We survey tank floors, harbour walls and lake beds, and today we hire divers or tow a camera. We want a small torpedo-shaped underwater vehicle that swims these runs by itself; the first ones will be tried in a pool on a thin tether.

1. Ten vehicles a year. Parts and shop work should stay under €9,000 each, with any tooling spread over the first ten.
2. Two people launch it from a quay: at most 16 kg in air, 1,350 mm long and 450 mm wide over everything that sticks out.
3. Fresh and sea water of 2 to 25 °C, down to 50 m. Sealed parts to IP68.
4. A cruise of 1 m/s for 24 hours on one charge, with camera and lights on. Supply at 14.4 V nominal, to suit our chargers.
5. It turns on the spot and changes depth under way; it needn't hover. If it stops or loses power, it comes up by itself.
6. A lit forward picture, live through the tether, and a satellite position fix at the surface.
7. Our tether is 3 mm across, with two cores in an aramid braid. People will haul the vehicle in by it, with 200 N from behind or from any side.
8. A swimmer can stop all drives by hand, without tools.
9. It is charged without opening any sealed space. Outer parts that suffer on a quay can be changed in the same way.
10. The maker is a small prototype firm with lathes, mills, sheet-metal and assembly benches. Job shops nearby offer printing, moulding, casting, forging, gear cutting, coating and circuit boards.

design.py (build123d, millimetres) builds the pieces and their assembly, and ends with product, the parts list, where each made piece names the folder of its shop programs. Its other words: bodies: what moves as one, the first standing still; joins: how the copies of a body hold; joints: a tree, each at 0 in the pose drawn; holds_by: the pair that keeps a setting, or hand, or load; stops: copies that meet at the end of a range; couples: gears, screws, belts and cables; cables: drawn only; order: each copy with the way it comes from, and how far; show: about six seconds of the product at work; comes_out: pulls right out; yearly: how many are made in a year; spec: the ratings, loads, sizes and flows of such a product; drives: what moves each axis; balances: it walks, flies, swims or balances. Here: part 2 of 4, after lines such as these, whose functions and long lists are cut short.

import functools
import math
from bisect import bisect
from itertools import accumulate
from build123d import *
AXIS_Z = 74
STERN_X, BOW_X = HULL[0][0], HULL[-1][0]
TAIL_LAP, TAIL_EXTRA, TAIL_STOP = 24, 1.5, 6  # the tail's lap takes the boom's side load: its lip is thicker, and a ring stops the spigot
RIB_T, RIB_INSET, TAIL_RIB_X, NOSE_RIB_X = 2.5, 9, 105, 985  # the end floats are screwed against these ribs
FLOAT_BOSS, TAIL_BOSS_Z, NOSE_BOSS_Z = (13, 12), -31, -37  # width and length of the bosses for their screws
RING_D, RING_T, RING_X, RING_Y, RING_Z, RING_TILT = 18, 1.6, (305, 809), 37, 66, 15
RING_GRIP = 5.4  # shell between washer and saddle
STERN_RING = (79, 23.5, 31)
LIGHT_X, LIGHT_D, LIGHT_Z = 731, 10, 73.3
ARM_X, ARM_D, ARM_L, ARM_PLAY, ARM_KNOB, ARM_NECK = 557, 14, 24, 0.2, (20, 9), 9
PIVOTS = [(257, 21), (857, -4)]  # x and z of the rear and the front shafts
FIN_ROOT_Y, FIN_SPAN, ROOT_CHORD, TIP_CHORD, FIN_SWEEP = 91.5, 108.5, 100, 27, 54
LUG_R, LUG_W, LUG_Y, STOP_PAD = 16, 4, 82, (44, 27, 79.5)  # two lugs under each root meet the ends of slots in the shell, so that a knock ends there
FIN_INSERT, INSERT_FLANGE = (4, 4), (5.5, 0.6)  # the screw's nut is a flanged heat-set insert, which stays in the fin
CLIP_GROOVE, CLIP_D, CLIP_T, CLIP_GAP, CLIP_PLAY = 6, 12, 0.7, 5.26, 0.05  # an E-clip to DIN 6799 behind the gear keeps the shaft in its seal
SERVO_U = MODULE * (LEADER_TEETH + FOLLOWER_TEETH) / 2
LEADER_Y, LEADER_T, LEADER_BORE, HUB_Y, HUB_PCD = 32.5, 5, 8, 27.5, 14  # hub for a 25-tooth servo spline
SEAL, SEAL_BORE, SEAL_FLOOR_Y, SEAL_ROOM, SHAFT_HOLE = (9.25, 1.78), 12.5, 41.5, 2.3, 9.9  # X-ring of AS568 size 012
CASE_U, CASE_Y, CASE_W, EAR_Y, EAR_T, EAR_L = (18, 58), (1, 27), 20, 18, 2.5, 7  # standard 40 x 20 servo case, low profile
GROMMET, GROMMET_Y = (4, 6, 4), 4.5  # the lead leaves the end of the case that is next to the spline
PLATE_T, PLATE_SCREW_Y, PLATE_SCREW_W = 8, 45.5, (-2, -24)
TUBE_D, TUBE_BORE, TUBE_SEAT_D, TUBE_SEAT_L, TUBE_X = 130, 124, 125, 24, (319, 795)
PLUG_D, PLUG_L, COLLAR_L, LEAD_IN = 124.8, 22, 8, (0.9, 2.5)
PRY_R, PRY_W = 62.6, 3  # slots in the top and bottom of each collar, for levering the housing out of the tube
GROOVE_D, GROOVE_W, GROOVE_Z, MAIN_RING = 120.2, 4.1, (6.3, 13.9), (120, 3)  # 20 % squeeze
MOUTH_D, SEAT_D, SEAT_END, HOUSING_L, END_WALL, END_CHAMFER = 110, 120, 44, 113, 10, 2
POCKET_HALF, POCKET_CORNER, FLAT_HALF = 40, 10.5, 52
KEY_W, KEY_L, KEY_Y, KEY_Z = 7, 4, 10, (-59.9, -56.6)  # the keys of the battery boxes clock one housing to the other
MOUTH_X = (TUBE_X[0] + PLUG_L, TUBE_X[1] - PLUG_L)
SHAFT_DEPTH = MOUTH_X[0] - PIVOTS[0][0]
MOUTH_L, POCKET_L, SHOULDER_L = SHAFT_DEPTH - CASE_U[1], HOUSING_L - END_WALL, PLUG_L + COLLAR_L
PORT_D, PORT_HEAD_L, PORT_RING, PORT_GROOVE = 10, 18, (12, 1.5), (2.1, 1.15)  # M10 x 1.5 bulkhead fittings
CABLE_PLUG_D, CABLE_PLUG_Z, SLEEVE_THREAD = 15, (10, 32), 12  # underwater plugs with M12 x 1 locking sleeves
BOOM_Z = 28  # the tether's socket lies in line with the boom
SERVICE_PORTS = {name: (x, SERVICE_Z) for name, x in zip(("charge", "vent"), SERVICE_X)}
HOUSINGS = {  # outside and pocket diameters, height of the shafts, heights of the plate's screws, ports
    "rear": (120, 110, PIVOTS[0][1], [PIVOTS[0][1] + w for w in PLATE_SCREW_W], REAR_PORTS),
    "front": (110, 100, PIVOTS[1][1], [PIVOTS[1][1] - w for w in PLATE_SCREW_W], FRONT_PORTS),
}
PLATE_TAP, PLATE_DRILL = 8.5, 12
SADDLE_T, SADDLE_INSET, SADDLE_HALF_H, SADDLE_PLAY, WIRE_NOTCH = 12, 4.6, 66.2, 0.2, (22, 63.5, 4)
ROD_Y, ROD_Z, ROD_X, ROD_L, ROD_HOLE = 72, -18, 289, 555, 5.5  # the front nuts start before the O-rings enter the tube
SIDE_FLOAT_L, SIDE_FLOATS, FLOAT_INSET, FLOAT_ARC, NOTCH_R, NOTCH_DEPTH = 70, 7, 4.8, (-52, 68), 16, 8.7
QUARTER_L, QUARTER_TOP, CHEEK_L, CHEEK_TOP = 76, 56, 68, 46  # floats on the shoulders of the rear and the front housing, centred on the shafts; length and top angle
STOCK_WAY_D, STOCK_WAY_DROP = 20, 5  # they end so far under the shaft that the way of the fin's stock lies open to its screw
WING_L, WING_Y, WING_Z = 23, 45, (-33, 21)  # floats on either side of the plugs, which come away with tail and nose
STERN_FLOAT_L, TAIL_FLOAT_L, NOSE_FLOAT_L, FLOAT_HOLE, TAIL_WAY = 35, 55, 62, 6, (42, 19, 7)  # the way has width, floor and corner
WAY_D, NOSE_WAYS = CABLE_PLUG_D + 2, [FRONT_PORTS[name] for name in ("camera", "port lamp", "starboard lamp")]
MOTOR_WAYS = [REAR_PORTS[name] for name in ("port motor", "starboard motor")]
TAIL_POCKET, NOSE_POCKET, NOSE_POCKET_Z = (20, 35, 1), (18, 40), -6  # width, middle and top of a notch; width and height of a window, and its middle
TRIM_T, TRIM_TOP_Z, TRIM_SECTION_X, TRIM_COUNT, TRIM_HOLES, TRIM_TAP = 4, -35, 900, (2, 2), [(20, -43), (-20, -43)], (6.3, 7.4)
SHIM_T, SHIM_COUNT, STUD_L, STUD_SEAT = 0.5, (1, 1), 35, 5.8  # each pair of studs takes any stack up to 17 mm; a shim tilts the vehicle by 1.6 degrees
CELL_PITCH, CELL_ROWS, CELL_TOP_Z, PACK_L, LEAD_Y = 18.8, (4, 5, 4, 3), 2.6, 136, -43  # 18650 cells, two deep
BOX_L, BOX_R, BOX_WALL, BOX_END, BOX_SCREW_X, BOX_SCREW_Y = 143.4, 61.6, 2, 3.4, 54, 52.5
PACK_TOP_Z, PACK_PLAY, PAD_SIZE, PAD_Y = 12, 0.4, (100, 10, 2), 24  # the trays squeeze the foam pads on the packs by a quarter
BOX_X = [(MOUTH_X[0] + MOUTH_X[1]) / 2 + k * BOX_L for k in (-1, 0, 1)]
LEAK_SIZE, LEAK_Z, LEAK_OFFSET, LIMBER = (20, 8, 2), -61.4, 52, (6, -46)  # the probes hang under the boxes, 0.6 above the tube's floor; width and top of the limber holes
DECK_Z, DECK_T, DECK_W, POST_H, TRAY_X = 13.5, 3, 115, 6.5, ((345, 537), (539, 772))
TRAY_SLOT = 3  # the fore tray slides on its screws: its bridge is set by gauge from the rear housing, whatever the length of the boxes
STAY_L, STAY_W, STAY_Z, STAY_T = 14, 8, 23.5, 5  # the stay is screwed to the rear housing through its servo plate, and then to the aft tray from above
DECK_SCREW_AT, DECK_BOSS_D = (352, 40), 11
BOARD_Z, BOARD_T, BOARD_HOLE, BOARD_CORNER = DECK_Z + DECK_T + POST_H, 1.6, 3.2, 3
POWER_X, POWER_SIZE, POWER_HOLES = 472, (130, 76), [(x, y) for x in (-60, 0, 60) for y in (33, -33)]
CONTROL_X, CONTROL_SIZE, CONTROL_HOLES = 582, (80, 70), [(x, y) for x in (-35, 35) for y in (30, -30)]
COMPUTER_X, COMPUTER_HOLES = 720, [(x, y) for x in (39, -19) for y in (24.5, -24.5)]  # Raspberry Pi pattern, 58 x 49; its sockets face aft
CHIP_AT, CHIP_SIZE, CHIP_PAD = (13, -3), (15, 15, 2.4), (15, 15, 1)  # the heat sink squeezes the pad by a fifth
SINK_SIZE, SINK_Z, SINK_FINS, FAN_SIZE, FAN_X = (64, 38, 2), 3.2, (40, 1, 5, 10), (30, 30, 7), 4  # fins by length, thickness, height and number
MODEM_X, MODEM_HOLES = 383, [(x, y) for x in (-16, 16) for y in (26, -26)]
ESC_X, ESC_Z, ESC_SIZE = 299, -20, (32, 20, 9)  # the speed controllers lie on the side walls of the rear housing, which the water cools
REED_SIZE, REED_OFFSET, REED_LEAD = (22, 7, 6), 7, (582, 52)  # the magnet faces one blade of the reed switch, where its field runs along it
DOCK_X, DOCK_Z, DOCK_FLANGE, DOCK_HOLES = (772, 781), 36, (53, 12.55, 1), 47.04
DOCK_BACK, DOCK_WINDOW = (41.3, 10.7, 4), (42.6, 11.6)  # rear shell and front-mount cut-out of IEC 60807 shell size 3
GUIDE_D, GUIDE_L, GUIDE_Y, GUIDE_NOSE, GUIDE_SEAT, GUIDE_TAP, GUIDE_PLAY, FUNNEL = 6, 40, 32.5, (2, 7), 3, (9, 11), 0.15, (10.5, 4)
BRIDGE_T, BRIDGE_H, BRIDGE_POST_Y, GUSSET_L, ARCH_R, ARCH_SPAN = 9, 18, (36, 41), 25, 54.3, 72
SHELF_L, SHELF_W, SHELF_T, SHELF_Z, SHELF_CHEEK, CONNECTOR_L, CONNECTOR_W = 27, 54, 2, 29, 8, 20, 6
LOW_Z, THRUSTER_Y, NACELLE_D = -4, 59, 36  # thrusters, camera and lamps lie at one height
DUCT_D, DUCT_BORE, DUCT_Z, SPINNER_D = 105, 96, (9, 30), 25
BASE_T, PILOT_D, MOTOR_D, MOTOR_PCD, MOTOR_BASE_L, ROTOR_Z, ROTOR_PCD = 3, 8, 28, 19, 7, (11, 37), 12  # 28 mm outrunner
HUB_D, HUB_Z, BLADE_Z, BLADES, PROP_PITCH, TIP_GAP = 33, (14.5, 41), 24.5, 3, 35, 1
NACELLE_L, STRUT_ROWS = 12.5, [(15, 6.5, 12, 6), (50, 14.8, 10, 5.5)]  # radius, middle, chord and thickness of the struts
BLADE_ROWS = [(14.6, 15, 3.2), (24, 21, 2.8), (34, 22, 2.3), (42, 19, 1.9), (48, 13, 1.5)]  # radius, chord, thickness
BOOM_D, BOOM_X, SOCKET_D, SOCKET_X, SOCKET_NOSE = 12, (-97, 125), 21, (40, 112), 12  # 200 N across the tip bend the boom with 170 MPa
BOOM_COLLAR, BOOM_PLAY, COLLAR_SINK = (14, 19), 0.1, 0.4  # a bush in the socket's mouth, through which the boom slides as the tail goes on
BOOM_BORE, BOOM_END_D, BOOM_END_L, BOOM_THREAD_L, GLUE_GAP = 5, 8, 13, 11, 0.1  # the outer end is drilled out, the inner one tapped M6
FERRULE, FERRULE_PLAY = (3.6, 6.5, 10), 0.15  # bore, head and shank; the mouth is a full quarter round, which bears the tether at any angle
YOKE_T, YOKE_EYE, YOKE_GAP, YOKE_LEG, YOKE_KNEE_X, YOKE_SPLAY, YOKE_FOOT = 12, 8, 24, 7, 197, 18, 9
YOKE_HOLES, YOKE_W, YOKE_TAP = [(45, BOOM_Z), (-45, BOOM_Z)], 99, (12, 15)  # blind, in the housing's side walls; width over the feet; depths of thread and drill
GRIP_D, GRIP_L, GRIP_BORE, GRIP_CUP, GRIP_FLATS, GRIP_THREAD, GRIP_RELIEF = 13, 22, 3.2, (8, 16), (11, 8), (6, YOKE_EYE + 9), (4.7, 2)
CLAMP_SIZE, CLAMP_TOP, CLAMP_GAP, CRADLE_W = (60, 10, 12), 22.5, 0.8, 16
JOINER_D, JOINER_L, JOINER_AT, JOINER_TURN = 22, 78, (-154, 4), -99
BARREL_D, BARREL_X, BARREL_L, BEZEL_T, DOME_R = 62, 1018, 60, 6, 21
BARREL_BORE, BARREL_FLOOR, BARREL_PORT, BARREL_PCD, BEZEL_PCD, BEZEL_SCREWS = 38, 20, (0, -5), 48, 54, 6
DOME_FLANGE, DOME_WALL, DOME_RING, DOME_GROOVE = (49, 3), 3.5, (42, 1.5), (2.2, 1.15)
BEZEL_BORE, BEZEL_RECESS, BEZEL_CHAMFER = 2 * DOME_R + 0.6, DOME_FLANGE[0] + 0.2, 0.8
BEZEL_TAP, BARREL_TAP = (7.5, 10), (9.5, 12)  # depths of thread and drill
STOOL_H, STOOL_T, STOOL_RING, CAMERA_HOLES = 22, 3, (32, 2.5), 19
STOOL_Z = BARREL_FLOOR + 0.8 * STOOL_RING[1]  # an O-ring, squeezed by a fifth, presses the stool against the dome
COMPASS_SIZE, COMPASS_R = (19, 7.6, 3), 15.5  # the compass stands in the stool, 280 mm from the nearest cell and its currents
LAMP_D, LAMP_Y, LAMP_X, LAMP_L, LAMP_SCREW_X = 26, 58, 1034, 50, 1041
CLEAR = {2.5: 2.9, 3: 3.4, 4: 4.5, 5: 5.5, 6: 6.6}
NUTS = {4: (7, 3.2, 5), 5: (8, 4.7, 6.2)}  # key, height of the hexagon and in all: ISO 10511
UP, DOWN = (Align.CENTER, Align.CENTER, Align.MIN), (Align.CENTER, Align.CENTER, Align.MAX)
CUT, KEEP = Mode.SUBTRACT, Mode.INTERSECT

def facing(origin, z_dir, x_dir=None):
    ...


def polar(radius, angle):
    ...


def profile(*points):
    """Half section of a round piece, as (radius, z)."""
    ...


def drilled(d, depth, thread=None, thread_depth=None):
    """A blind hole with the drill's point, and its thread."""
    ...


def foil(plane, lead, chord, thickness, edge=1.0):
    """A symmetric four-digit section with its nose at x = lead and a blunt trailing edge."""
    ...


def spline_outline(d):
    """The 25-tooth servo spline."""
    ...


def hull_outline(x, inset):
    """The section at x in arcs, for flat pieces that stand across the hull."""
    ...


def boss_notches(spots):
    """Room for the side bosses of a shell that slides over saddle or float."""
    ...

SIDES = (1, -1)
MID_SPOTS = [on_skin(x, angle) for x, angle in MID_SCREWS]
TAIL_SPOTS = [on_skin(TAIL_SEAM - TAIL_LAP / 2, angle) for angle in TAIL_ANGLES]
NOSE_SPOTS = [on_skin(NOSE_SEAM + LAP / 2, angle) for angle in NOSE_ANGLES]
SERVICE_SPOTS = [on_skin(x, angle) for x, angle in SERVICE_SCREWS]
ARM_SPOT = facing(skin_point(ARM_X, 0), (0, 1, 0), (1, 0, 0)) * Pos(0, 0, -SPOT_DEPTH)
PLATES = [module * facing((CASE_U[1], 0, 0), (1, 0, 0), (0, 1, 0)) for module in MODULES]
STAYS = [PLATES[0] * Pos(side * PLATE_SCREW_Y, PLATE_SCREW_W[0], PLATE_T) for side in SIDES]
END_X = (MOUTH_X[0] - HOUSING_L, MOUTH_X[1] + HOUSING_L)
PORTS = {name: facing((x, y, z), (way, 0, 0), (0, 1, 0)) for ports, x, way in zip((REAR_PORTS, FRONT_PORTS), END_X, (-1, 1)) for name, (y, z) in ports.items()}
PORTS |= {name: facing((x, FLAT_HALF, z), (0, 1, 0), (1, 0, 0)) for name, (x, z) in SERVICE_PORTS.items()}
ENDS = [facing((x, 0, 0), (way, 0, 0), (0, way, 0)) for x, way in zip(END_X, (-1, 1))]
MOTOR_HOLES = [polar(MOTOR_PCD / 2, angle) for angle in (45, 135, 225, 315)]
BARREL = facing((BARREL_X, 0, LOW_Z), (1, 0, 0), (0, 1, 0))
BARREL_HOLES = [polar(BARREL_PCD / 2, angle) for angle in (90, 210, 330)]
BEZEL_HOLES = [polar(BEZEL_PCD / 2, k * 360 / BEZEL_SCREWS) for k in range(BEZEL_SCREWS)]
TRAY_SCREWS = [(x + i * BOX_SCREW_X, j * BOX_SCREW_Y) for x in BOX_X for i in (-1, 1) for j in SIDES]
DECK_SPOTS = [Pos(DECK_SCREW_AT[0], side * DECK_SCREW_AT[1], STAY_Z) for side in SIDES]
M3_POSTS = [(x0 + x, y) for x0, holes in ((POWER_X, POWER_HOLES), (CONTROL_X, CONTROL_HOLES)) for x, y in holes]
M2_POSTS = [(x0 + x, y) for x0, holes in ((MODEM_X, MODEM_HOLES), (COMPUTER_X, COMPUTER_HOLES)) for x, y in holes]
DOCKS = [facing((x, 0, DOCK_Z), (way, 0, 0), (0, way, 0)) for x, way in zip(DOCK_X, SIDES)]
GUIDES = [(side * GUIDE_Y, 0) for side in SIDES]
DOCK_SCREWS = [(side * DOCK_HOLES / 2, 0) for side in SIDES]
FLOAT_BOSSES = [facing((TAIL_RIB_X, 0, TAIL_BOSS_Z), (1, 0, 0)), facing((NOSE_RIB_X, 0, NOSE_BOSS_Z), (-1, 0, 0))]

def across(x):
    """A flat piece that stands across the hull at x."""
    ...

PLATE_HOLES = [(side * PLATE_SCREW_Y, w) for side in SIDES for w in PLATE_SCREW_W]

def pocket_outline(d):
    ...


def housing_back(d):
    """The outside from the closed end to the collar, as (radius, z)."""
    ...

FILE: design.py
def housing(end, service_ports=(), yoke_holes=()):
    """A pot with the mouth at z = 0: a spigot with two O-rings, a seat for the saddle, two flats with the fin seals."""
    d, pocket_d, shaft_y, screw_ys, ports = HOUSINGS[end]
    plug = PLUG_D / 2
    with BuildPart() as pot:
        revolve(profile((0, -HOUSING_L), *housing_back(d), (TUBE_D / 2, -PLUG_L), (plug, -PLUG_L), (plug, -LEAD_IN[1]), (plug - LEAD_IN[0], 0),
                        (MOUTH_D / 2 + 0.5, 0), (MOUTH_D / 2, -0.5), (MOUTH_D / 2, -MOUTH_L), (0, -MOUTH_L)))
        for z in GROOVE_Z:
            revolve(profile((GROOVE_D / 2, -z), (TUBE_D / 2, -z), (TUBE_D / 2, -z - GROOVE_W), (GROOVE_D / 2, -z - GROOVE_W)), mode=CUT)
        extrude(pocket_outline(pocket_d), amount=-POCKET_L, mode=CUT)
        with Locations((KEY_Y, -PLUG_D / 2, 0)):  # slot for the battery box's key
            Box(KEY_W, 20, KEY_L, align=DOWN, mode=CUT)
        with Locations([(0, side * (PRY_R + 5), -PLUG_L) for side in SIDES]):
            Box(TUBE_D, 10, PRY_W, align=DOWN, mode=CUT)
        with Locations([(side * PLATE_SCREW_Y, y, -MOUTH_L) for side in SIDES for y in screw_ys]):
            add(drilled(3.3, PLATE_DRILL, 4, PLATE_TAP), mode=CUT)
        with Locations([(side * (FLAT_HALF + 10), 0, -SHOULDER_L) for side in SIDES]):
            Box(20, TUBE_D, HOUSING_L, align=DOWN, mode=CUT)
        with Locations([facing((side * FLAT_HALF, shaft_y, -SHAFT_DEPTH), (side, 0, 0)) for side in SIDES]):
            CounterBoreHole(SHAFT_HOLE / 2, SEAL_BORE / 2, FLAT_HALF - SEAL_FLOOR_Y, FLAT_HALF - POCKET_HALF + 3)
            Cone(SEAL_BORE / 2, SEAL_BORE / 2 + 0.5, 0.5, align=DOWN, mode=CUT)
        with Locations([facing((x, y, -HOUSING_L), (0, 0, -1)) for x, y in TRIM_HOLES]):
            add(drilled(3.3, TRIM_TAP[1], 4, TRIM_TAP[0]), mode=CUT)
        with Locations([(x, y, -HOUSING_L) for x, y in ports.values()]):
            Cylinder(PORT_D / 2, END_WALL, align=UP, mode=CUT)
        for x, z in service_ports:
            with Locations(facing((FLAT_HALF, z, x - MOUTH_X[0]), (1, 0, 0))):
                Cylinder(PORT_D / 2, FLAT_HALF - POCKET_HALF, align=DOWN, mode=CUT)
        for x, y in yoke_holes:
            with Locations(facing((x, y, -HOUSING_L), (0, 0, -1))):
                add(drilled(4.2, YOKE_TAP[1], 5, YOKE_TAP[0]), mode=CUT)
    return pot.part


def make_rear_housing():
    return housing("rear", SERVICE_PORTS.values(), YOKE_HOLES)


def make_front_housing():
    return housing("front")


SADDLE_TAPS = [Pos(side * RING_Y, RING_Z, SADDLE_T / 2) * Rot(0, 0, -side * RING_TILT) * facing((0, -RING_GRIP, 0), (0, 1, 0)) for side in SIDES]


def saddle_outline():
    with BuildSketch() as outline:
        add(hull_outline(RING_X[0] - SADDLE_T / 2, SADDLE_INSET))
        Rectangle(2 * FIN_ROOT_Y, 2 * SADDLE_HALF_H, mode=KEEP)
        add(boss_notches(MID_SPOTS), mode=CUT)
        for side in SIDES:
            with Locations(Pos(side * RING_Y, RING_Z) * Rot(0, 0, -side * RING_TILT) * Pos(0, -RING_GRIP)):
                Rectangle(26, 10, align=(Align.CENTER, Align.MIN), mode=CUT)
            with Locations((side * WIRE_NOTCH[0], WIRE_NOTCH[1] + 1)):
                Circle(WIRE_NOTCH[2], mode=CUT)
    with BuildSketch() as seat:
        Circle(SEAT_D / 2 + SADDLE_PLAY)
        Rectangle(2 * (FLAT_HALF + SADDLE_PLAY), TUBE_D, mode=KEEP)
    return outline.sketch - seat.sketch


def make_saddle():
    with BuildPart() as saddle:
        extrude(saddle_outline(), amount=SADDLE_T, dir=(0, 0, 1))
        with Locations([(side * ROD_Y, ROD_Z) for side in SIDES]):
            Hole(ROD_HOLE / 2)
        with Locations(SADDLE_TAPS):
            Cylinder(3, 14, align=DOWN, mode=CUT)
    return saddle.part


def trim_outline():
    with BuildSketch() as outline:
        add(hull_outline(TRIM_SECTION_X, FLOAT_INSET))
        with Locations((0, TRIM_TOP_Z)):
            Rectangle(TUBE_D - 6, AXIS_Z, align=(Align.CENTER, Align.MAX), mode=KEEP)
        with Locations(TRIM_HOLES):
            Circle(2.5, mode=CUT)
    return outline.sketch


def make_trim_weight():
    with BuildPart() as weight:
        extrude(trim_outline(), amount=TRIM_T, dir=(0, 0, 1))
    return weight.part


def make_trim_shim():
    with BuildPart() as shim:
        extrude(trim_outline(), amount=SHIM_T, dir=(0, 0, 1))
    return shim.part


def crescent(x, core_d, arc):
    """The room between a round core and the shell at x, from one angle to another."""
    with BuildSketch() as outline:
        add(hull_outline(x, FLOAT_INSET))
        Polygon((0, 0), *[polar(2 * TUBE_D, angle) for angle in arc], align=None, mode=KEEP)
        Circle(core_d / 2 + 0.1, mode=CUT)
    return outline.sketch


def side_block(x, spots=()):
    with BuildPart() as block:
        with BuildSketch():
            add(crescent(x, TUBE_D, FLOAT_ARC))
            if spots:
                add(boss_notches(spots), mode=CUT)
        extrude(amount=SIDE_FLOAT_L, dir=(0, 0, 1))
        with Locations((ROD_Y, ROD_Z)):
            Hole(FLOAT_HOLE / 2)
    return block.part


def make_side_float():
    return side_block(ARM_X)


def make_notched_float():
    """The aftmost pair, over which the aft shell's bosses slide."""
    return side_block(RING_X[0] + SADDLE_T / 2, MID_SPOTS)


KEY_WAY, KEY_WAY_D = facing((ARM_SPOT.position.Y, ARM_SPOT.position.Z, SIDE_FLOAT_L / 2), (1, 0, 0)), ARM_D + 2


def make_key_float():
    with BuildPart() as block:
        add(make_side_float())
        with Locations(KEY_WAY):
            Hole(KEY_WAY_D / 2)
    return block.part


def shoulder_outline(end, x, top, reach, spots=()):
    """The room between a housing and the shell at x, from under the fin's shaft up to an angle."""
    d, _, shaft_z, *_ = HOUSINGS[end]
    with BuildSketch() as core:
        Circle(d / 2 + 0.1)
        Rectangle(2 * (FLAT_HALF + 0.6), TUBE_D, mode=KEEP)
        fillet(core.vertices().filter_by(lambda corner: corner.Y > 1), 9)
    with BuildSketch() as outline:
        add(hull_outline(x, FLOAT_INSET))
        Polygon((0, 0), polar(2 * TUBE_D, -45), polar(2 * TUBE_D, top), align=None, mode=KEEP)
        with Locations((0, shaft_z - STOCK_WAY_DROP)):
            Rectangle(reach, TUBE_D, align=(Align.MIN, Align.MIN), mode=KEEP)
        add(core.sketch, mode=CUT)
        if spots:
            add(boss_notches(spots), mode=CUT)
    return outline.sketch


def quarter_outline():
    return shoulder_outline("rear", PIVOTS[0][0] - QUARTER_L / 2, QUARTER_TOP, STOP_PAD[2] - 0.8, MID_SPOTS)


def cheek_outline():
    return shoulder_outline("front", PIVOTS[1][0] + CHEEK_L / 2, CHEEK_TOP, LUG_Y - 0.8)


def shoulder_block(outline, length, shaft_z):
    with BuildPart() as block:
        extrude(outline, amount=length, dir=(0, 0, 1))
        with Locations(facing((FIN_ROOT_Y, shaft_z, length / 2), (1, 0, 0))):
            Hole(STOCK_WAY_D / 2, FIN_ROOT_Y)
    return block.part


def make_quarter_float():
    return shoulder_block(quarter_outline(), QUARTER_L, PIVOTS[0][1])


def make_cheek_float():
    return shoulder_block(cheek_outline(), CHEEK_L, PIVOTS[1][1])


def make_wing_float():
    with BuildPart() as block:
        with BuildSketch():
            add(hull_outline(NOSE_RIB_X, FLOAT_INSET) - boss_notches(NOSE_SPOTS))
            with Locations((WING_Y, WING_Z[0])):
                Rectangle(FIN_ROOT_Y, WING_Z[1] - WING_Z[0], align=(Align.MIN, Align.MIN), mode=KEEP)
        extrude(amount=WING_L, dir=(0, 0, 1))
    return block.part


def tail_outline(x):
    with BuildSketch() as outline:
        add(hull_outline(x, FLOAT_INSET))
        with Locations((0, TAIL_WAY[1])):  # boom, yoke and cord grip slide in here
            RectangleRounded(TAIL_WAY[0], AXIS_Z, TAIL_WAY[2], align=(Align.CENTER, Align.MIN), mode=CUT)
        with Locations((0, TAIL_BOSS_Z)):
            Circle(FLOAT_HOLE / 2, mode=CUT)
    return outline.sketch


def make_stern_float():
    with BuildPart() as block:
        extrude(tail_outline(TAIL_RIB_X), amount=STERN_FLOAT_L, dir=(0, 0, 1))
        with Locations(MOTOR_WAYS):  # each motor's lead comes out at its own socket
            Hole(WAY_D / 2)
    return block.part


def make_tail_float():
    width, middle, top = TAIL_POCKET
    with BuildPart() as block:
        extrude(tail_outline(TAIL_RIB_X + STERN_FLOAT_L), amount=TAIL_FLOAT_L, dir=(0, 0, 1))
        with BuildSketch():
            with Locations([(side * middle, top) for side in SIDES]):
                RectangleRounded(width, AXIS_Z, TAIL_WAY[2], align=(Align.CENTER, Align.MAX))
        extrude(amount=TAIL_FLOAT_L, mode=CUT)
    return block.part


def make_nose_float():
    with BuildPart() as block:
        extrude(hull_outline(NOSE_RIB_X, FLOAT_INSET) - boss_notches(NOSE_SPOTS), amount=NOSE_FLOAT_L, dir=(0, 0, 1))
        with BuildSketch():
            with Locations([(y, NOSE_POCKET_Z) for y, _ in NOSE_WAYS]):
                SlotOverall(*NOSE_POCKET[::-1], rotation=90)
        extrude(amount=NOSE_FLOAT_L, mode=CUT)
        with Locations((0, NOSE_BOSS_Z)):
            Hole(FLOAT_HOLE / 2)
    return block.part


# ================================================================ battery box, trays and boards
CELLS = [((k - (count - 1) / 2) * CELL_PITCH, CELL_TOP_Z - row * CELL_PITCH * math.sin(math.pi / 3)) for row, count in enumerate(CELL_ROWS) for k in range(count)]
WIDEST_CELL, LOWEST_CELL = max(CELLS), CELLS[-1]
BOX_FLANK = WIDEST_CELL[0] + CELL_PITCH / 2 + BOX_WALL


def trough_outline(margin):
    with BuildSketch(Plane.YZ) as outline:
        corners = [LOWEST_CELL, WIDEST_CELL, (WIDEST_CELL[0], 2 * DECK_Z)]
        Polygon(*corners, *[(-y, z) for y, z in corners[::-1]], align=None)
        offset(amount=CELL_PITCH / 2 + margin)
    return outline.sketch


def make_battery_box():
    with BuildPart() as box:
        extrude(trough_outline(BOX_WALL), amount=BOX_L / 2, both=True)
        with Locations([(side * (BOX_L - BOX_END) / 2, 0, 0) for side in SIDES]):
            Box(BOX_END, TUBE_D, TUBE_D)
        with Locations([(i * BOX_SCREW_X, j * BOX_SCREW_Y, DECK_Z) for i in SIDES for j in SIDES]):
            Box(8, 9, 12, align=DOWN)
            Cylinder(1.15, 9, align=DOWN, mode=CUT)
        Cylinder(BOX_R, 2 * BOX_L, rotation=(0, 90, 0), mode=KEEP)
        split(bisect_by=Plane.XY.offset(DECK_Z), keep=Keep.BOTTOM)
        extrude(trough_outline(PACK_PLAY - 0.1).moved(Pos(0, 0, PACK_PLAY)), amount=BOX_L / 2 - BOX_END, both=True, mode=CUT)
        with Locations((0, 0, -20)):
            Cylinder(20, 2 * BOX_L, rotation=(0, 90, 0), mode=CUT)
        with Locations([(side * (BOX_L - BOX_END) / 2, 0, LIMBER[1]) for side in SIDES]):  # bilge water and the probes' leads pass here
            Box(BOX_END, LIMBER[0], BOX_R, align=DOWN, mode=CUT)
        with Locations([(side * LEAK_OFFSET, 0, LEAK_Z + LEAK_SIZE[2]) for side in SIDES]):  # pads for the leak probes
            Box(*LEAK_SIZE[:2], 2.5, align=UP)
        with Locations([(-end * BOX_L / 2, end * KEY_Y, KEY_Z[0]) for end in SIDES]):  # each end has a key and a notch
            Box(2 * (KEY_L - 0.5), KEY_W - 0.6, KEY_Z[1] - KEY_Z[0], align=UP)
        with Locations([(end * BOX_L / 2, end * KEY_Y, KEY_Z[1] + 0.3) for end in SIDES]):
            Box(2 * (KEY_L - 0.3), KEY_W, 8, align=DOWN, mode=CUT)
    return box.part


def tray(x0, x1, slide=0):
    """A deck that closes the battery boxes, with posts for the boards; its origin is at its aft edge."""
    def own(spots, z=0):
        return [(x - x0, y, z) for x, y in spots if x0 < x < x1]
    with BuildPart() as deck:
        with BuildSketch():
            RectangleRounded(x1 - x0, DECK_W, 4, align=(Align.MIN, Align.CENTER))
            with Locations(own([(POWER_X - 32, 0), (POWER_X + 32, 0), (CONTROL_X, 0), (COMPUTER_X + 10, 0), (MODEM_X, 0)])):
                RectangleRounded(36, 36, 6, mode=CUT)
            with Locations(own([(x, LEAD_Y) for x in BOX_X])):  # the packs' leads and plugs pass here
                SlotOverall(18, 8, mode=CUT)
            with Locations(own(TRAY_SCREWS)):
                if slide:
                    SlotCenterToCenter(slide, BOARD_HOLE, mode=CUT)
                else:
                    Circle(BOARD_HOLE / 2, mode=CUT)
        extrude(amount=DECK_T)
        with Locations([(4, side * (DECK_W / 2 - 1), 0) for side in SIDES]):  # edge ribs
            Box(x1 - x0 - 8, 2, DECK_T + 3, align=(Align.MIN, Align.CENTER, Align.MIN))
        for spots, post_d, pilot in ((M3_POSTS, 7, 2.3), (M2_POSTS, 5.5, 1.7)):
            with Locations(own(spots, DECK_T + POST_H)):
                Cylinder(post_d / 2, POST_H, align=DOWN)
                Cylinder(pilot / 2, POST_H + 2, align=DOWN, mode=CUT)
    return deck.part


def make_aft_tray():
    start = TRAY_X[0][0]
    with BuildPart() as deck:
        add(tray(*TRAY_X[0]))
        with Locations([(POWER_X - start, side * 10, 0) for side in SIDES]):  # props under the battery sockets
            Cylinder(2, DECK_T + POST_H, align=UP)
        with Locations([Pos(-start, 0, -DECK_Z) * spot for spot in DECK_SPOTS]):
            Cylinder(DECK_BOSS_D / 2, STAY_Z - DECK_Z, align=DOWN)
            Cylinder(2.5, 7, align=DOWN, mode=CUT)
    return deck.part


def make_tray_stay():
    """Two feet on the servo plate's upper screws, and a yoke over the aft tray's bosses; the leads rise through it."""
    foot_x, screw_z, (deck_x, deck_y) = STAYS[0].position.X, STAYS[0].position.Z, DECK_SCREW_AT
    inner, end = PLATE_SCREW_Y - STAY_W + 1, deck_x + DECK_BOSS_D / 2
    with BuildPart() as stay:
        with BuildSketch(Plane.XY.offset(STAY_Z)):
            with Locations((foot_x, 0)):
                Rectangle(end - foot_x, 2 * ARCH_R, align=(Align.MIN, Align.CENTER))
            with Locations((end - DECK_BOSS_D, 0)):
                RectangleRounded(4 * STAY_L, 2 * inner, 4, align=(Align.MAX, Align.CENTER), mode=CUT)
        extrude(amount=STAY_T)
        with Locations([(foot_x, side * (inner + STAY_W), STAY_Z) for side in SIDES]):
            Box(STAY_L, 2 * STAY_W, 2 * (STAY_Z - screw_z), align=(Align.MIN, Align.CENTER, Align.MAX))
        Cylinder(ARCH_R, 2 * end, rotation=(0, 90, 0), mode=KEEP)
        with Locations(STAYS):
            Cylinder(CLEAR[4] / 2, STAY_L, align=UP, mode=CUT)
        with Locations(DECK_SPOTS):
            Cylinder(CLEAR[4] / 2, STAY_T, align=UP, mode=CUT)
    return stay.part


def d_outline(length, height, corner):
    """The D of a D-sub: its sides lean by 10 degrees."""
    with BuildSketch() as outline:
        Trapezoid(length + corner * 0.38, height, 80)
        fillet(outline.vertices(), corner)
    return outline.sketch


def cut_dock_seat(place, depth):
    """Panel cut-out of a 25-pole D-sub, and pilot holes for its screws."""
    extrude(place * d_outline(*DOCK_WINDOW, 2), amount=-depth, mode=CUT)
    with Locations(place), Locations(DOCK_SCREWS):
        Cylinder(1.15, depth, align=DOWN, mode=CUT)

def make_fore_tray():
    seat, (inner, outer) = Pos(-TRAY_X[1][0], 0, -DECK_Z) * DOCKS[0], BRIDGE_POST_Y
    front, top = seat.position.X, seat.position.Z + BRIDGE_H / 2
    with BuildPart() as deck:
        add(tray(*TRAY_X[1], TRAY_SLOT))
        with Locations(seat):  # bridge for the dock, on two posts with gussets
            Box(2 * outer, BRIDGE_H, BRIDGE_T, align=DOWN)
        for side in SIDES:
            with BuildSketch(Plane.XZ.offset(side * (inner + outer) / 2)):
                Polygon((front, DECK_T), (front, top), (front - BRIDGE_T, top), (front - BRIDGE_T - GUSSET_L, DECK_T), align=None)
            extrude(amount=(outer - inner) / 2, both=True)
        cut_dock_seat(seat, BRIDGE_T)
        with Locations(seat), Locations(GUIDES):
            Cylinder(GUIDE_D / 2 + GUIDE_PLAY, BRIDGE_T, align=DOWN, mode=CUT)
            Cone(GUIDE_D / 2 + GUIDE_PLAY, FUNNEL[0] / 2, FUNNEL[1], align=DOWN, mode=CUT)
        with BuildSketch():  # the reed switch's lead and plug pass here
            with Locations((REED_LEAD[0] - TRAY_X[1][0], REED_LEAD[1])):
                SlotOverall(11, 5)
        extrude(amount=DECK_T, mode=CUT)
    return deck.part


ARCH_T, ARCH_FOOT_Z = PLATES[1].position.X - PLATE_T - DOCK_X[1], HOUSINGS["front"][3][1]


def make_dock_arch():
    """Carries the front housing's half of the dock and a shelf for its connectors, on the two upper screws of the servo plate."""
    with BuildPart() as arch:
        with BuildSketch():
            Circle(ARCH_R)
            with Locations((0, ARCH_FOOT_Z - 5)):
                Rectangle(TUBE_D, DOCK_Z + BRIDGE_H / 2 - ARCH_FOOT_Z + 5, align=(Align.CENTER, Align.MIN), mode=KEEP)
            with Locations((0, DOCK_Z - BRIDGE_H / 2)):
                RectangleRounded(ARCH_SPAN, TUBE_D, 6, align=(Align.CENTER, Align.MAX), mode=CUT)
        extrude(amount=ARCH_T)
        with Locations((0, SHELF_Z - SHELF_T / 2)):
            Box(SHELF_W, SHELF_T, SHELF_L, align=DOWN)
        for side in SIDES:
            with BuildSketch(Plane.YZ.offset(side * (SHELF_W - SHELF_T) / 2)):
                Polygon((SHELF_Z, 0), (SHELF_Z, -SHELF_L), (SHELF_Z + 1, -SHELF_L), (SHELF_Z + SHELF_CHEEK, 0), align=None)
            extrude(amount=SHELF_T / 2, both=True)
        with Locations([(side * PLATE_SCREW_Y, ARCH_FOOT_Z) for side in SIDES]):
            Hole(CLEAR[4] / 2)
        cut_dock_seat(Pos(0, DOCK_Z, ARCH_T), ARCH_T)
        with Locations((0, DOCK_Z, ARCH_T)), Locations(GUIDES):
            CounterBoreHole(CLEAR[3] / 2, GUIDE_D / 2 + 0.05, GUIDE_SEAT)
    return arch.part


def make_guide_pin():
    r, (tip, nose) = GUIDE_D / 2, GUIDE_NOSE
    with BuildPart() as pin:
        revolve(profile((0, 0), (r - 0.3, 0), (r, 0.3), (r, GUIDE_L - nose), (tip / 2, GUIDE_L), (0, GUIDE_L)))
        add(drilled(2.5, GUIDE_TAP[1], 3, GUIDE_TAP[0]), rotation=(180, 0, 0), mode=CUT)
    return pin.part


def bare_board(size, holes):
    with BuildPart() as board:
        with BuildSketch():
            RectangleRounded(*size, BOARD_CORNER)
            with Locations(holes):
                Circle(BOARD_HOLE / 2, mode=CUT)
        extrude(amount=BOARD_T)
    return board.part


def make_power_board():
    return bare_board(POWER_SIZE, POWER_HOLES)


def make_control_board():
    return bare_board(CONTROL_SIZE, CONTROL_HOLES)


# ================================================================ thrusters and boom
def make_duct():
    bore, outside, (front, back) = DUCT_BORE / 2, DUCT_D / 2, DUCT_Z
    with BuildPart() as duct:
        with BuildSketch(Plane.XZ):
            with BuildLine():
                ThreePointArc((bore + 0.8, front + 1.5), (bore + 2.3, front), (outside - 0.7, front + 1.5))
                ThreePointArc((outside - 0.7, front + 1.5), (outside, front + 8), (bore + 1.6, back))
                Polyline((bore + 1.6, back), (bore, back), (bore, front + 6), (bore + 0.8, front + 1.5))
            make_face()
        revolve()
        Cylinder(NACELLE_D / 2, NACELLE_L, align=UP)
        for angle in (45, 135, 225, 315):
            for r, z, chord, thickness in STRUT_ROWS:
                with BuildSketch(Plane((*polar(r, angle), z), (0, 0, 1), (*polar(1, angle), 0))):
                    Ellipse(chord / 2, thickness / 2)
            loft()
        with Locations((0, 0, BASE_T)):
            Cylinder(MOTOR_D / 2 + 0.2, MOTOR_BASE_L, align=UP, mode=CUT)
        with Locations((0, 0, BASE_T + MOTOR_BASE_L)):  # room for the rotor
            Cylinder(MOTOR_D / 2 + 1.2, NACELLE_L, align=UP, mode=CUT)
        Cone(PILOT_D / 2 - 0.4, PILOT_D / 2, 2.5, align=DOWN)
        with Locations(MOTOR_HOLES):
            Cylinder(CLEAR[3] / 2, BASE_T, align=UP, mode=CUT)
        with Locations((MOTOR_PCD / 2, 0)):
            Cylinder(3.2, BASE_T, align=UP, mode=CUT)
    return duct.part


@functools.cache
def make_port_propeller():
    with BuildPart() as blade:
        planes = [Plane((r, 0, BLADE_Z), (0, *polar(1, -math.degrees(math.atan(PROP_PITCH / (2 * math.pi * r))))), (1, 0, 0)) for r, _, _ in BLADE_ROWS]
        loft([foil(plane, chord / 2, chord, thick, 0.9) for plane, (_, chord, thick) in zip(planes, BLADE_ROWS)])
        Cylinder(DUCT_BORE / 2 - TIP_GAP, STERN_X, align=UP, mode=KEEP)
    with BuildPart() as propeller:
        revolve(profile((0, HUB_Z[0]), (HUB_D / 2, HUB_Z[0]), (HUB_D / 2, ROTOR_Z[1]), (SPINNER_D / 2, HUB_Z[1]), (SPINNER_D / 2, STERN_X), (0, STERN_X)))
        fillet(propeller.edges().group_by(Axis.Z)[-1], 2)
        with PolarLocations(0, BLADES):
            add(blade.part)
        Cylinder(MOTOR_D / 2 + 0.15, ROTOR_Z[1], align=UP, mode=CUT)
        with Locations((0, 0, STERN_X)), PolarLocations(ROTOR_PCD / 2, 2):
            CounterBoreHole(CLEAR[3] / 2, 3.2, STERN_X - HUB_Z[1])
    return propeller.part


def make_starboard_propeller():
    with BuildPart() as propeller:
        mirror(make_port_propeller(), about=Plane.XZ)
    return propeller.part


def make_boom():
    length = BOOM_X[1] - BOOM_X[0]
    with BuildPart() as boom:
        Cylinder(BOOM_D / 2, length, align=UP)
        Hole(BOOM_BORE / 2)
        with Locations((0, 0, length)):
            Hole(GRIP_THREAD[0] / 2, BOOM_THREAD_L)
        add(drilled(BOOM_END_D, BOOM_END_L), rotation=(180, 0, 0), mode=CUT)
    return boom.part


def make_boom_collar():
    r, bore, length = BOOM_COLLAR[0] / 2, BOOM_D / 2 + BOOM_PLAY, BOOM_COLLAR[1]
    with BuildPart() as collar:
        revolve(profile((bore, -length), (r, -length), (r, 0), (bore + COLLAR_SINK, 0), (bore, -COLLAR_SINK)))
    return collar.part


def make_boom_ferrule():
    bore, head, shank = FERRULE[0] / 2, FERRULE[1], FERRULE[2]
    r, rim = BOOM_END_D / 2 - FERRULE_PLAY, 0.4
    flare = BOOM_D / 2 - rim - bore
    with BuildPart() as ferrule:
        with BuildSketch(Plane.XZ):
            with BuildLine():
                Polyline((bore, head - flare), (bore, -shank), (r - 0.3, -shank), (r, 0.3 - shank), (r, 0), (BOOM_D / 2, 0), (BOOM_D / 2, head - rim))
                TangentArc((BOOM_D / 2, head - rim), (bore + flare, head), tangent=(0, 1))
                TangentArc((bore, head - flare), (bore + flare, head), tangent=(0, 1))
            make_face()
        revolve()
    return ferrule.part


def yoke_outline():
    """An eye for the cord grip, two legs that pass the tail's floats, and two feet on the rear housing."""
    eye, foot, inner, outer = BOOM_X[1], END_X[0], YOKE_GAP / 2, YOKE_GAP / 2 + YOKE_LEG
    knee = YOKE_KNEE_X + YOKE_LEG * math.tan(math.pi / 8)
    half = [(eye, outer), (YOKE_KNEE_X, outer), (YOKE_KNEE_X + YOKE_SPLAY, outer + YOKE_SPLAY), (foot - YOKE_FOOT, outer + YOKE_SPLAY), (foot - YOKE_FOOT, YOKE_W / 2),
            (foot, YOKE_W / 2), (foot, inner + YOKE_SPLAY), (knee + YOKE_SPLAY, inner + YOKE_SPLAY), (knee, inner), (eye + YOKE_EYE, inner)]
    with BuildSketch() as outline:
        Polygon(*[(x, -y) for x, y in half], *half[::-1], align=None)
        fillet(outline.vertices(), 2)
    return outline.sketch


def make_tow_yoke():
    with BuildPart() as yoke:
        extrude(yoke_outline(), amount=YOKE_T, dir=(0, 0, 1))
        with Locations(facing((BOOM_X[1], 0, YOKE_T / 2), (-1, 0, 0))):
            Hole(CLEAR[6] / 2, YOKE_EYE)
        with Locations([facing((END_X[0], y, YOKE_T / 2), (1, 0, 0)) for y, _ in YOKE_HOLES]):
            Hole(CLEAR[5] / 2, YOKE_FOOT)
    return yoke.part


def make_cord_grip():
    (screw_d, screw_l), (relief_d, relief_l), (key, key_l) = GRIP_THREAD, GRIP_RELIEF, GRIP_FLATS
    with BuildPart() as grip:
        revolve(profile((0, -screw_l), (screw_d / 2 - 0.7, -screw_l), (screw_d / 2, 0.7 - screw_l), (screw_d / 2, -relief_l), (relief_d / 2, -relief_l),
                        (relief_d / 2, 0), (GRIP_D / 2, 0), (GRIP_D / 2, GRIP_L), (0, GRIP_L)))
        Hole(GRIP_BORE / 2)
        with Locations((0, 0, GRIP_L)):
            add(drilled(*GRIP_CUP), mode=CUT)
        with Locations([(0, side * key, GRIP_L) for side in SIDES]):
            Box(GRIP_D, key, key_l, align=DOWN, mode=CUT)
    return grip.part


def clamp_outline():
    with BuildSketch() as outline:
        RectangleRounded(*CLAMP_SIZE[:2], 1.5, align=(Align.CENTER, Align.MAX))
        Rectangle(CRADLE_W, 5)
        with Locations((0, BOOM_Z - CLAMP_TOP)):
            Circle(BOOM_D / 2, mode=CUT)
    return outline.sketch


def make_boom_clamp():
    with BuildPart() as clamp:
        extrude(clamp_outline(), amount=CLAMP_SIZE[2])
        with Locations([facing((side * STERN_RING[1], 0, CLAMP_SIZE[2] / 2), (0, 1, 0)) for side in SIDES]):
            Hole(3)
    return clamp.part


# ================================================================ camera
CAMERA_POSTS = [(i * CAMERA_HOLES / 2, j * CAMERA_HOLES / 2) for i in SIDES for j in SIDES]


def make_camera_barrel():
    r, groove = BARREL_D / 2, DOME_RING[0] / 2
    with BuildPart() as barrel:
        revolve(profile((0, 0), (r - 1, 0), (r, 1), (r, BARREL_L), (BARREL_BORE / 2 + 0.3, BARREL_L), (BARREL_BORE / 2, BARREL_L - 0.3),
                        (BARREL_BORE / 2, BARREL_FLOOR), (0, BARREL_FLOOR)))
        with Locations(BARREL_PORT):
            Hole(PORT_D / 2)
        with BuildSketch(Plane.XY.offset(BARREL_L)):
            Circle(groove + DOME_GROOVE[0])
            Circle(groove, mode=CUT)
        extrude(amount=-DOME_GROOVE[1], mode=CUT)
        with Locations([(x, y, BARREL_L) for x, y in BEZEL_HOLES]):
            add(drilled(2.05, BEZEL_TAP[1], 2.5, BEZEL_TAP[0]), mode=CUT)
        with Locations([facing((x, y, 0), (0, 0, -1)) for x, y in BARREL_HOLES]):
            add(drilled(2.5, BARREL_TAP[1], 3, BARREL_TAP[0]), mode=CUT)
    return barrel.part


def make_dome_bezel():
    r, bore, recess, edge = BARREL_D / 2, BEZEL_BORE / 2, BEZEL_RECESS / 2, BEZEL_CHAMFER
    with BuildPart() as bezel:
        revolve(profile((recess, 0), (r, 0), (r, BEZEL_T - edge), (r - edge, BEZEL_T), (bore + edge, BEZEL_T), (bore, BEZEL_T - edge), (bore, DOME_FLANGE[1]),
                        (recess, DOME_FLANGE[1])))
        with Locations([(x, y, BEZEL_T) for x, y in BEZEL_HOLES]):
            CounterSinkHole(CLEAR[2.5] / 2, 2.8, counter_sink_angle=90)
    return bezel.part


def make_camera_stool():
    """A sleeve between an O-ring on the barrel's floor and the dome's flange; the end of the off-centre penetrator clocks it."""
    r = BARREL_BORE / 2 - 0.15
    with BuildPart() as stool:
        Cylinder(r, BARREL_L - STOOL_Z, align=UP)
        chamfer(stool.edges().group_by(Axis.Z)[0], 0.8)
        with Locations((0, 0, STOOL_T)):
            Cylinder(r - 1.7, BARREL_L, align=UP, mode=CUT)
        with Locations([(x, y, STOOL_H) for x, y in CAMERA_POSTS]):
            Cylinder(2.6, STOOL_H - STOOL_T, align=DOWN)
            Cylinder(0.85, 7, align=DOWN, mode=CUT)
        with Locations((0, COMPASS_R, STOOL_T)):  # seat for the compass
            Box(COMPASS_SIZE[1], 2, COMPASS_SIZE[0], align=(Align.CENTER, Align.MIN, Align.MIN))
        with Locations(BARREL_PORT):
            Cylinder(PORT_D / 2 + 0.15, STOOL_T, align=UP, mode=CUT)
    return stool.part


# ================================================================ bought units
def make_servo_case():
    with BuildPart() as case:
        with BuildSketch(Plane.XY.offset(CASE_Y[0])):
            with Locations((sum(CASE_U) / 2, 0)):
                RectangleRounded(CASE_U[1] - CASE_U[0], CASE_W, 1.5)
        extrude(amount=CASE_Y[1] - CASE_Y[0])
        with BuildSketch(Plane.XY.offset(EAR_Y)):
            with Locations((sum(CASE_U) / 2, 0)):
                RectangleRounded(CASE_U[1] - CASE_U[0] + 2 * EAR_L, CASE_W - 2, 1.5)
                with GridLocations(48, 10, 2, 2):
                    Circle(2.1, mode=CUT)
        extrude(amount=EAR_T)
        with Locations((CASE_U[0], 0, GROMMET_Y)):
            Box(*GROMMET, align=(Align.MAX, Align.CENTER, Align.CENTER))
        with Locations((SERVO_U, 0, CASE_Y[1])):
            Hole(3.05, 8)
    return case.part


def make_servo_output():
    with BuildPart() as output:
        Cylinder(3, 7.9, align=DOWN)
        extrude(spline_outline(5.9), amount=4)
        with Locations((0, 0, 4)):
            Hole(1.5, 7)
    return output.part


def make_servo_hub():
    disc = LEADER_Y - HUB_Y
    with BuildPart() as hub:
        revolve(profile((1.6, 0), (4.5, 0), (4.5, 1.3), (10, 1.3), (10, disc), (LEADER_BORE / 2 - 0.02, disc), (LEADER_BORE / 2 - 0.02, disc + 1.5),
                        (1.6, disc + 1.5)))
        extrude(spline_outline(5.94), amount=3.5, mode=CUT)
        with PolarLocations(HUB_PCD / 2, 4):
            Hole(1.5)
    return hub.part


def make_motor_stator():
    """Base with four M3 holes, bearing tube, and nine wound teeth under epoxy."""
    with BuildPart() as stator:
        Cylinder(MOTOR_D / 2, MOTOR_BASE_L, align=UP)
        Cylinder(4.5, 28, align=UP)
        with Locations((0, 0, 11)), PolarLocations(6.9, 9):
            Box(5.6, 2.6, 16, align=UP)
        with Locations((0, 0, 12)), PolarLocations(9.8, 9):
            Box(0.8, 5, 14, align=UP)
        Hole(3)
        Cylinder(5.5, 5, align=UP, mode=CUT)
        with Locations(MOTOR_HOLES):
            Cylinder(1.5, 6.5, align=UP, mode=CUT)
    return stator.part


def make_motor_sleeve():
    with BuildPart() as sleeve:
        revolve(profile((2.02, -6), (3, -6), (3, 0), (4.2, 0), (4.2, 1), (2.02, 1)))
    return sleeve.part


def make_motor_rotor():
    """Steel can with twelve magnets, its shaft, and the collar that takes reverse thrust."""
    front, back = (z - BASE_T for z in ROTOR_Z)
    with BuildPart() as rotor:
        revolve(profile((0, 0.7), (4.5, 0.7), (4.5, 3.9), (1.98, 3.9), (1.98, back - 4.9), (12.6, back - 4.9), (12.6, front), (MOTOR_D / 2, front),
                        (MOTOR_D / 2, back), (0, back)))
        with Locations((0, 0, 12)), PolarLocations(11.8, 12):
            Box(2, 4.6, 14, align=UP)
        with PolarLocations(ROTOR_PCD / 2, 2), Locations((0, 0, back)):
            Hole(1.5, 6)
    return rotor.part


def make_battery_pack():
    with BuildPart() as pack:
        with BuildSketch(Plane.YZ):
            with Locations(CELLS):
                Circle(CELL_PITCH / 2 - 0.1)
            corners = [LOWEST_CELL, WIDEST_CELL, CELLS[CELL_ROWS[0] - 1]]
            Polygon(*corners, *[(-y, z) for y, z in corners[::-1]], align=None)
            with Locations((0, PACK_TOP_Z)):  # the sleeve's top, with the protection board beside the first row of cells
                Rectangle(2 * WIDEST_CELL[0] + CELL_PITCH - 1, CELL_PITCH + 1, align=(Align.CENTER, Align.MAX))
        extrude(amount=PACK_L / 2, both=True)
    return pack.part


def module_board(size, holes, parts):
    with BuildPart() as board:
        with BuildSketch():
            RectangleRounded(*size, BOARD_CORNER)
            with Locations(holes):
                Circle(1.35, mode=CUT)
        extrude(amount=BOARD_T)
        for x, y, *block in parts:
            with Locations((x, y, BOARD_T)):
                Box(*block, align=UP)
    return board.part


def make_computer():
    return module_board((85, 56), COMPUTER_HOLES, [(-34, -18, 21, 16, 13.5), (-36, 1, 17, 13, 16), (-36, 19, 17, 13, 16), (10, -24.5, 50, 5, 8.5),
                                                   (*CHIP_AT, *CHIP_SIZE), (-3, -3, 10, 14, 1.2)])


def make_heat_sink():
    """A finned plate on four feet, which stand on the computer's holes."""
    (length, thickness, high, count), middle = SINK_FINS, sum(x for x, _ in COMPUTER_HOLES) / 4
    with BuildPart() as sink:
        with BuildSketch(Plane.XY.offset(SINK_Z)):
            with Locations((middle, 0)):
                Rectangle(*SINK_SIZE[:2])
            with Locations([(x, 0) for x, y in COMPUTER_HOLES if y > 0]):
                SlotCenterToCenter(2 * COMPUTER_HOLES[0][1], 6, rotation=90)
        extrude(amount=SINK_SIZE[2])
        with Locations((FAN_X, 0, SINK_Z + SINK_SIZE[2])), GridLocations(0, (FAN_SIZE[1] - thickness) / (count - 1), 1, count):
            Box(length, thickness, high, align=UP)
        with Locations(COMPUTER_HOLES):
            Cylinder(2.75, SINK_Z, align=UP)
            Hole(1.25)
    return sink.part


def make_fan():
    side, _, high = FAN_SIZE
    with BuildPart() as fan:
        with BuildSketch():
            RectangleRounded(side, side, 2)
            Circle(side / 2 - 1, mode=CUT)
        extrude(amount=high)
        Cylinder(side / 4, high - 0.5, align=UP)
        with PolarLocations(0, 2, 45, 180):
            Box(side - 1, 1.5, 1, align=UP)
        with Locations((0, 0, 4)), PolarLocations(side / 3, 7):
            Box(side / 4 - 1, 6, 0.6, rotation=(35, 0, 0))
    return fan.part


def make_connector(length, width, high):
    """A mated in-line pair: the socket lies on z = 0, and the plug stands free toward +X."""
    with BuildPart() as pair:
        Box(length / 2, width, high, align=(Align.MAX, Align.CENTER, Align.MIN))
        with Locations((0, 0, high / 2)):
            Box(length / 2, width - 1.2, high - 1.2, align=(Align.MIN, Align.CENTER, Align.CENTER))
        with Locations((0, 0, high - 0.6)):  # latch
            Box(length / 2, 3, 1.6, align=UP)
    return pair.part


def make_tether_modem():
    return module_board((40, 60), MODEM_HOLES, [(0, -25, 11, 8, 9), (0, 0, 22, 34, 8), (-6, 24, 10, 6, 6), (6, 24, 8, 6, 6)])


def make_speed_controller():
    """The heat spreader is its underside; the phases leave one end, supply and pulses the other."""
    with BuildPart() as esc:
        Box(*ESC_SIZE, align=UP)
        fillet(esc.edges().filter_by(Axis.X).group_by(Axis.Z)[-1], 2)
    return esc.part


def make_block(size, edge):
    with BuildPart() as block:
        Box(*size, align=UP)
        fillet(block.edges().filter_by(Axis.Z), edge)
    return block.part


def make_port(length, cap_d, shank=END_WALL, bore=0):
    """A bulkhead fitting with an M10 thread, and an O-ring under its flange."""
    with BuildPart() as port:
        Cylinder(PORT_D / 2, shank, align=DOWN)
        Cylinder(9, 3, align=UP)
        with BuildSketch(Plane.XY.offset(3)):
            RegularPolygon(7.5, 6, major_radius=False)
        extrude(amount=6)
        Cylinder(cap_d / 2, length, align=UP)
        fillet(port.edges().group_by(Axis.Z)[-1], 1.5)
        with BuildSketch():
            Circle(PORT_RING[0] / 2 + PORT_GROOVE[0])
            Circle(PORT_RING[0] / 2, mode=CUT)
        extrude(amount=PORT_GROOVE[1], mode=CUT)
        if bore:
            Hole(bore / 2)
    return port.part


def make_cable_plug():
    r, (start, end) = CABLE_PLUG_D / 2, CABLE_PLUG_Z
    with BuildPart() as plug:
        revolve(profile((0, PORT_HEAD_L), (SLEEVE_THREAD / 2, PORT_HEAD_L), (SLEEVE_THREAD / 2, start), (r, start), (r, PORT_HEAD_L + 2), (r - 2, PORT_HEAD_L + 2),
                        (r - 2, end - 2), (r - 3.5, end), (0, end)))
        with BuildSketch(Plane.XY.offset(PORT_HEAD_L + 2)):  # flats on the locking sleeve
            RegularPolygon(r - 1.2, 6, major_radius=False)
        extrude(amount=7)
    return plug.part


def make_dock_half(pins):
    """A 25-pole D-sub, seen from its seat; the pins' shell takes the sockets' block."""
    thickness = DOCK_FLANGE[2]
    reach = DOCK_X[1] - DOCK_X[0] - 2 * thickness - 1
    with BuildPart() as half:
        with BuildSketch():
            RectangleRounded(*DOCK_FLANGE[:2], 1)
            with Locations(DOCK_SCREWS):
                Circle(1.55, mode=CUT)
        extrude(amount=thickness)
        extrude(d_outline(*DOCK_BACK[:2], 2.6), amount=-DOCK_BACK[2])
        with BuildSketch(Plane.XY.offset(thickness)):
            add(d_outline(*((40, 9.4, 3.1) if pins else (38.4, 7.9, 2.4))))
            if pins:
                add(d_outline(39, 8.4, 2.6), mode=CUT)
        extrude(amount=reach)
        if not pins:
            chamfer(half.edges().group_by(Axis.Z)[-1], 0.5)
    return half.part


def make_tether_connector():
    r, length = JOINER_D / 2, JOINER_L
    with BuildPart() as plug:
        revolve(profile((0, 0), (r - 3, 0), (r, 4), (r, 28), (r - 1.2, 28), (r - 1.2, 31), (r, 31), (r, 36), (r - 1.2, 36), (r - 1.2, 38), (r, 38), (r, length - 12),
                        (5, length), (0, length)))
    return plug.part


def make_dome():
    with BuildPart() as dome:
        with Locations((0, 0, 1)):
            Sphere(DOME_R, arc_size1=0, align=UP)
        Cylinder(DOME_FLANGE[0] / 2, DOME_FLANGE[1], align=UP)
        with Locations((0, 0, 1)):
            Sphere(DOME_R - DOME_WALL, mode=CUT)
    return dome.part


def make_camera():
    with BuildPart() as camera:
        with BuildSketch():
            RectangleRounded(24, 24, 2.5)
            with Locations(CAMERA_POSTS):
                Circle(1.2, mode=CUT)
        extrude(amount=BOARD_T)
        Box(13, 13, 8, align=UP)
        Cylinder(7, 22, align=UP)
        Box(9, 5, 5, align=DOWN)
    return camera.part


def make_lamp():
    r = LAMP_D / 2
    with BuildPart() as lamp:
        revolve(profile((0, -8), (4, -8), (5, 0), (r - 0.5, 0), (r, 0.5), (r, LAMP_L - 1.5), (r - 1.5, LAMP_L), (r - 3, LAMP_L), (r - 3, LAMP_L - 4),
                        (0, LAMP_L - 4)))
    return lamp.part


def make_disc(d, height):
    with BuildPart() as disc:
        Cylinder(d / 2, height, align=UP)
    return disc.part


def make_status_light():
    with BuildPart() as light:
        Cylinder(LIGHT_D / 2, 2.2, align=UP)
        fillet(light.edges().group_by(Axis.Z)[-1], 1.8)
        Cylinder(LIGHT_D / 2 - 1, 6.5, align=DOWN)  # short enough to pass over the saddle with its shell
    return light.part


# ================================================================ standard parts
CAP_HEADS = {3: (5.5, 3, 2.5), 4: (7, 4, 3), 5: (8.5, 5, 4)}  # diameter, height, key
BUTTON_HEADS = {3: (5.7, 1.65, 2), 4: (7.6, 2.2, 2.5), 6: (10.5, 3.3, 4)}
SUNK_HEADS = {2.5: (5.6, 1.5), 3: (6.72, 2)}  # diameter, key
PAN_HEADS = {2.2: (4.2, 1.8), 2.9: (5.5, 2.4)}  # diameter, height


def screw(outline, top, key, depth):
    with BuildPart() as part:
        revolve(profile(*outline))
        with BuildSketch(Plane.XY.offset(top)):
            RegularPolygon(key / 2, 6, major_radius=False)
        extrude(amount=-depth, mode=CUT)
    return part.part


def shank(d, length):
    return [(0, -length), (0.4 * d, -length), (d / 2, 0.1 * d - length)]


def make_cap_screw(d, length):
    head, high, key = CAP_HEADS[d]
    return screw([*shank(d, length), (d / 2, 0), (head / 2, 0), (head / 2, high - 0.3), (head / 2 - 0.3, high), (0, high)], high, key, high * 0.55)


def make_button_screw(d, length):
    head, high, key = BUTTON_HEADS[d]
    return screw([*shank(d, length), (d / 2, 0), (head / 2, 0), (head / 2, 0.15 * high), (0.45 * head, 0.4 * high), (0.24 * head, high), (0, high)], high, key,
                 high * 0.6)


def make_sunk_screw(d, length):
    head, key = SUNK_HEADS[d]
    return screw([*shank(d, length), (d / 2, (d - head) / 2), (head / 2, 0), (0, 0)], 0, key, 1.1)


def make_tapping_screw(d, length):
    head, high = PAN_HEADS[d]
    return screw([(0, -length), (0.1 * d, -length), (d / 2, 0.8 * d - length), (d / 2, 0), (head / 2, 0), (head / 2, 0.55 * high), (0.33 * head, high), (0, high)],
                 high, 0.6 * d, high / 2)


def make_set_screw(d, length):
    return screw([*shank(d, length), (d / 2, 0), (0, 0)], 0, d / 2, 2)


def make_sleeve(outside, bore, height, align=UP):
    """Washers, anodes and heat-set inserts."""
    with BuildPart() as sleeve:
        Cylinder(outside / 2, height, align=align)
        Hole(bore / 2)
    return sleeve.part


def make_flanged_insert():
    with BuildPart() as insert:
        Cylinder(FIN_INSERT[0] / 2, FIN_INSERT[1], align=DOWN)
        Cylinder(INSERT_FLANGE[0] / 2, INSERT_FLANGE[1], align=UP)
        Hole(1.5)
    return insert.part


def make_e_clip():
    with BuildPart() as clip:
        Cylinder(CLIP_D / 2, CLIP_T, align=UP)
        Hole(CLIP_GROOVE / 2)
        Box(CLIP_D, CLIP_GAP, CLIP_T, align=(Align.MIN, Align.CENTER, Align.MIN), mode=CUT)
    return clip.part


def make_nut(d):
    key, hexagon, high = NUTS[d]
    with BuildPart() as nut:
        with BuildSketch():
            RegularPolygon(key / 2, 6, major_radius=False)
        extrude(amount=hexagon)
        Cylinder(0.45 * key, high, align=UP)
        Hole(d / 2)
    return nut.part


def make_rod(d, length):
    with BuildPart() as rod:
        Cylinder(d / 2, length, align=DOWN)
    return rod.part


def make_o_ring(bore, cord):
    with BuildPart() as ring:
        Torus((bore + cord) / 2, cord / 2)
    return ring.part


def make_x_ring(bore, cord):
    with BuildPart() as ring:
        with BuildSketch(Plane.XZ):
            with Locations(((bore + cord) / 2, 0)):
                Rectangle(0.7 * cord, 0.7 * cord)
                with GridLocations(0.56 * cord, 0.56 * cord, 2, 2):
                    Circle(0.22 * cord)
        revolve()
    return ring.part


# ================================================================ assembly
LIFT = Pos(0, 0, AXIS_Z)
INSERT_SPOTS = MID_SPOTS + [spot * Pos(0, 0, -TAIL_EXTRA) for spot in TAIL_SPOTS] + SERVICE_SPOTS + NOSE_SPOTS
BARREL_GLAND = BARREL * facing((*BARREL_PORT, 0), (0, 0, -1))
# At either end of the hull, a plug fits no socket of another voltage or signal
POWER_PLUGS, SIGNAL_PLUGS = ([PORTS[name] for name in names] for names in (("port motor", "starboard motor", "port lamp", "starboard lamp"), ("tether", "light")))
TRIM_SPOTS = [end * Pos(x, y, plates * TRIM_T + shims * SHIM_T) for end, plates, shims in zip(ENDS, TRIM_COUNT, SHIM_COUNT) for x, y in TRIM_HOLES]
PLATE_SPOTS = [PLATES[k] * Pos(*hole, PLATE_T) for k, holes in enumerate((PLATE_HOLES[1::2], PLATE_HOLES[::2])) for hole in holes]
ARCH_SPOTS = [PLATES[1] * Pos(*hole, PLATE_T + ARCH_T) for hole in PLATE_HOLES[1::2]]
FLOAT_SPOTS = [boss * Pos(0, 0, length) for boss, length in zip(FLOAT_BOSSES, (STERN_FLOAT_L + TAIL_FLOAT_L, NOSE_FLOAT_L))]
SADDLE_X = [x - SADDLE_T / 2 for x in RING_X]
FLOAT_X = [(sum(RING_X) - SIDE_FLOATS * SIDE_FLOAT_L) / 2 + k * SIDE_FLOAT_L for k in range(SIDE_FLOATS)]
NOTCHED_FLOATS, SIDE_FLOAT_SPOTS, QUARTER_FLOATS, CHEEK_FLOATS, WING_FLOATS = (
    [place for x in xs for place in (across(x), across(x + length) * Rot(0, 180, 0))] for xs, length in (
        (FLOAT_X[:1], SIDE_FLOAT_L), (FLOAT_X[1:], SIDE_FLOAT_L), ([PIVOTS[0][0] - QUARTER_L / 2], QUARTER_L), ([PIVOTS[1][0] - CHEEK_L / 2], CHEEK_L),
        ([TAIL_RIB_X + STERN_FLOAT_L + TAIL_FLOAT_L, NOSE_RIB_X - NOSE_FLOAT_L - WING_L], WING_L)))
KEY_FLOAT = SIDE_FLOAT_SPOTS.pop(2 * int((ARM_X - FLOAT_X[1]) / SIDE_FLOAT_L))
ROD_ENDS = [facing((x, side * ROD_Y, ROD_Z), (way, 0, 0)) for x, way in ((SADDLE_X[0], -1), (SADDLE_X[1] + SADDLE_T, 1)) for side in SIDES]
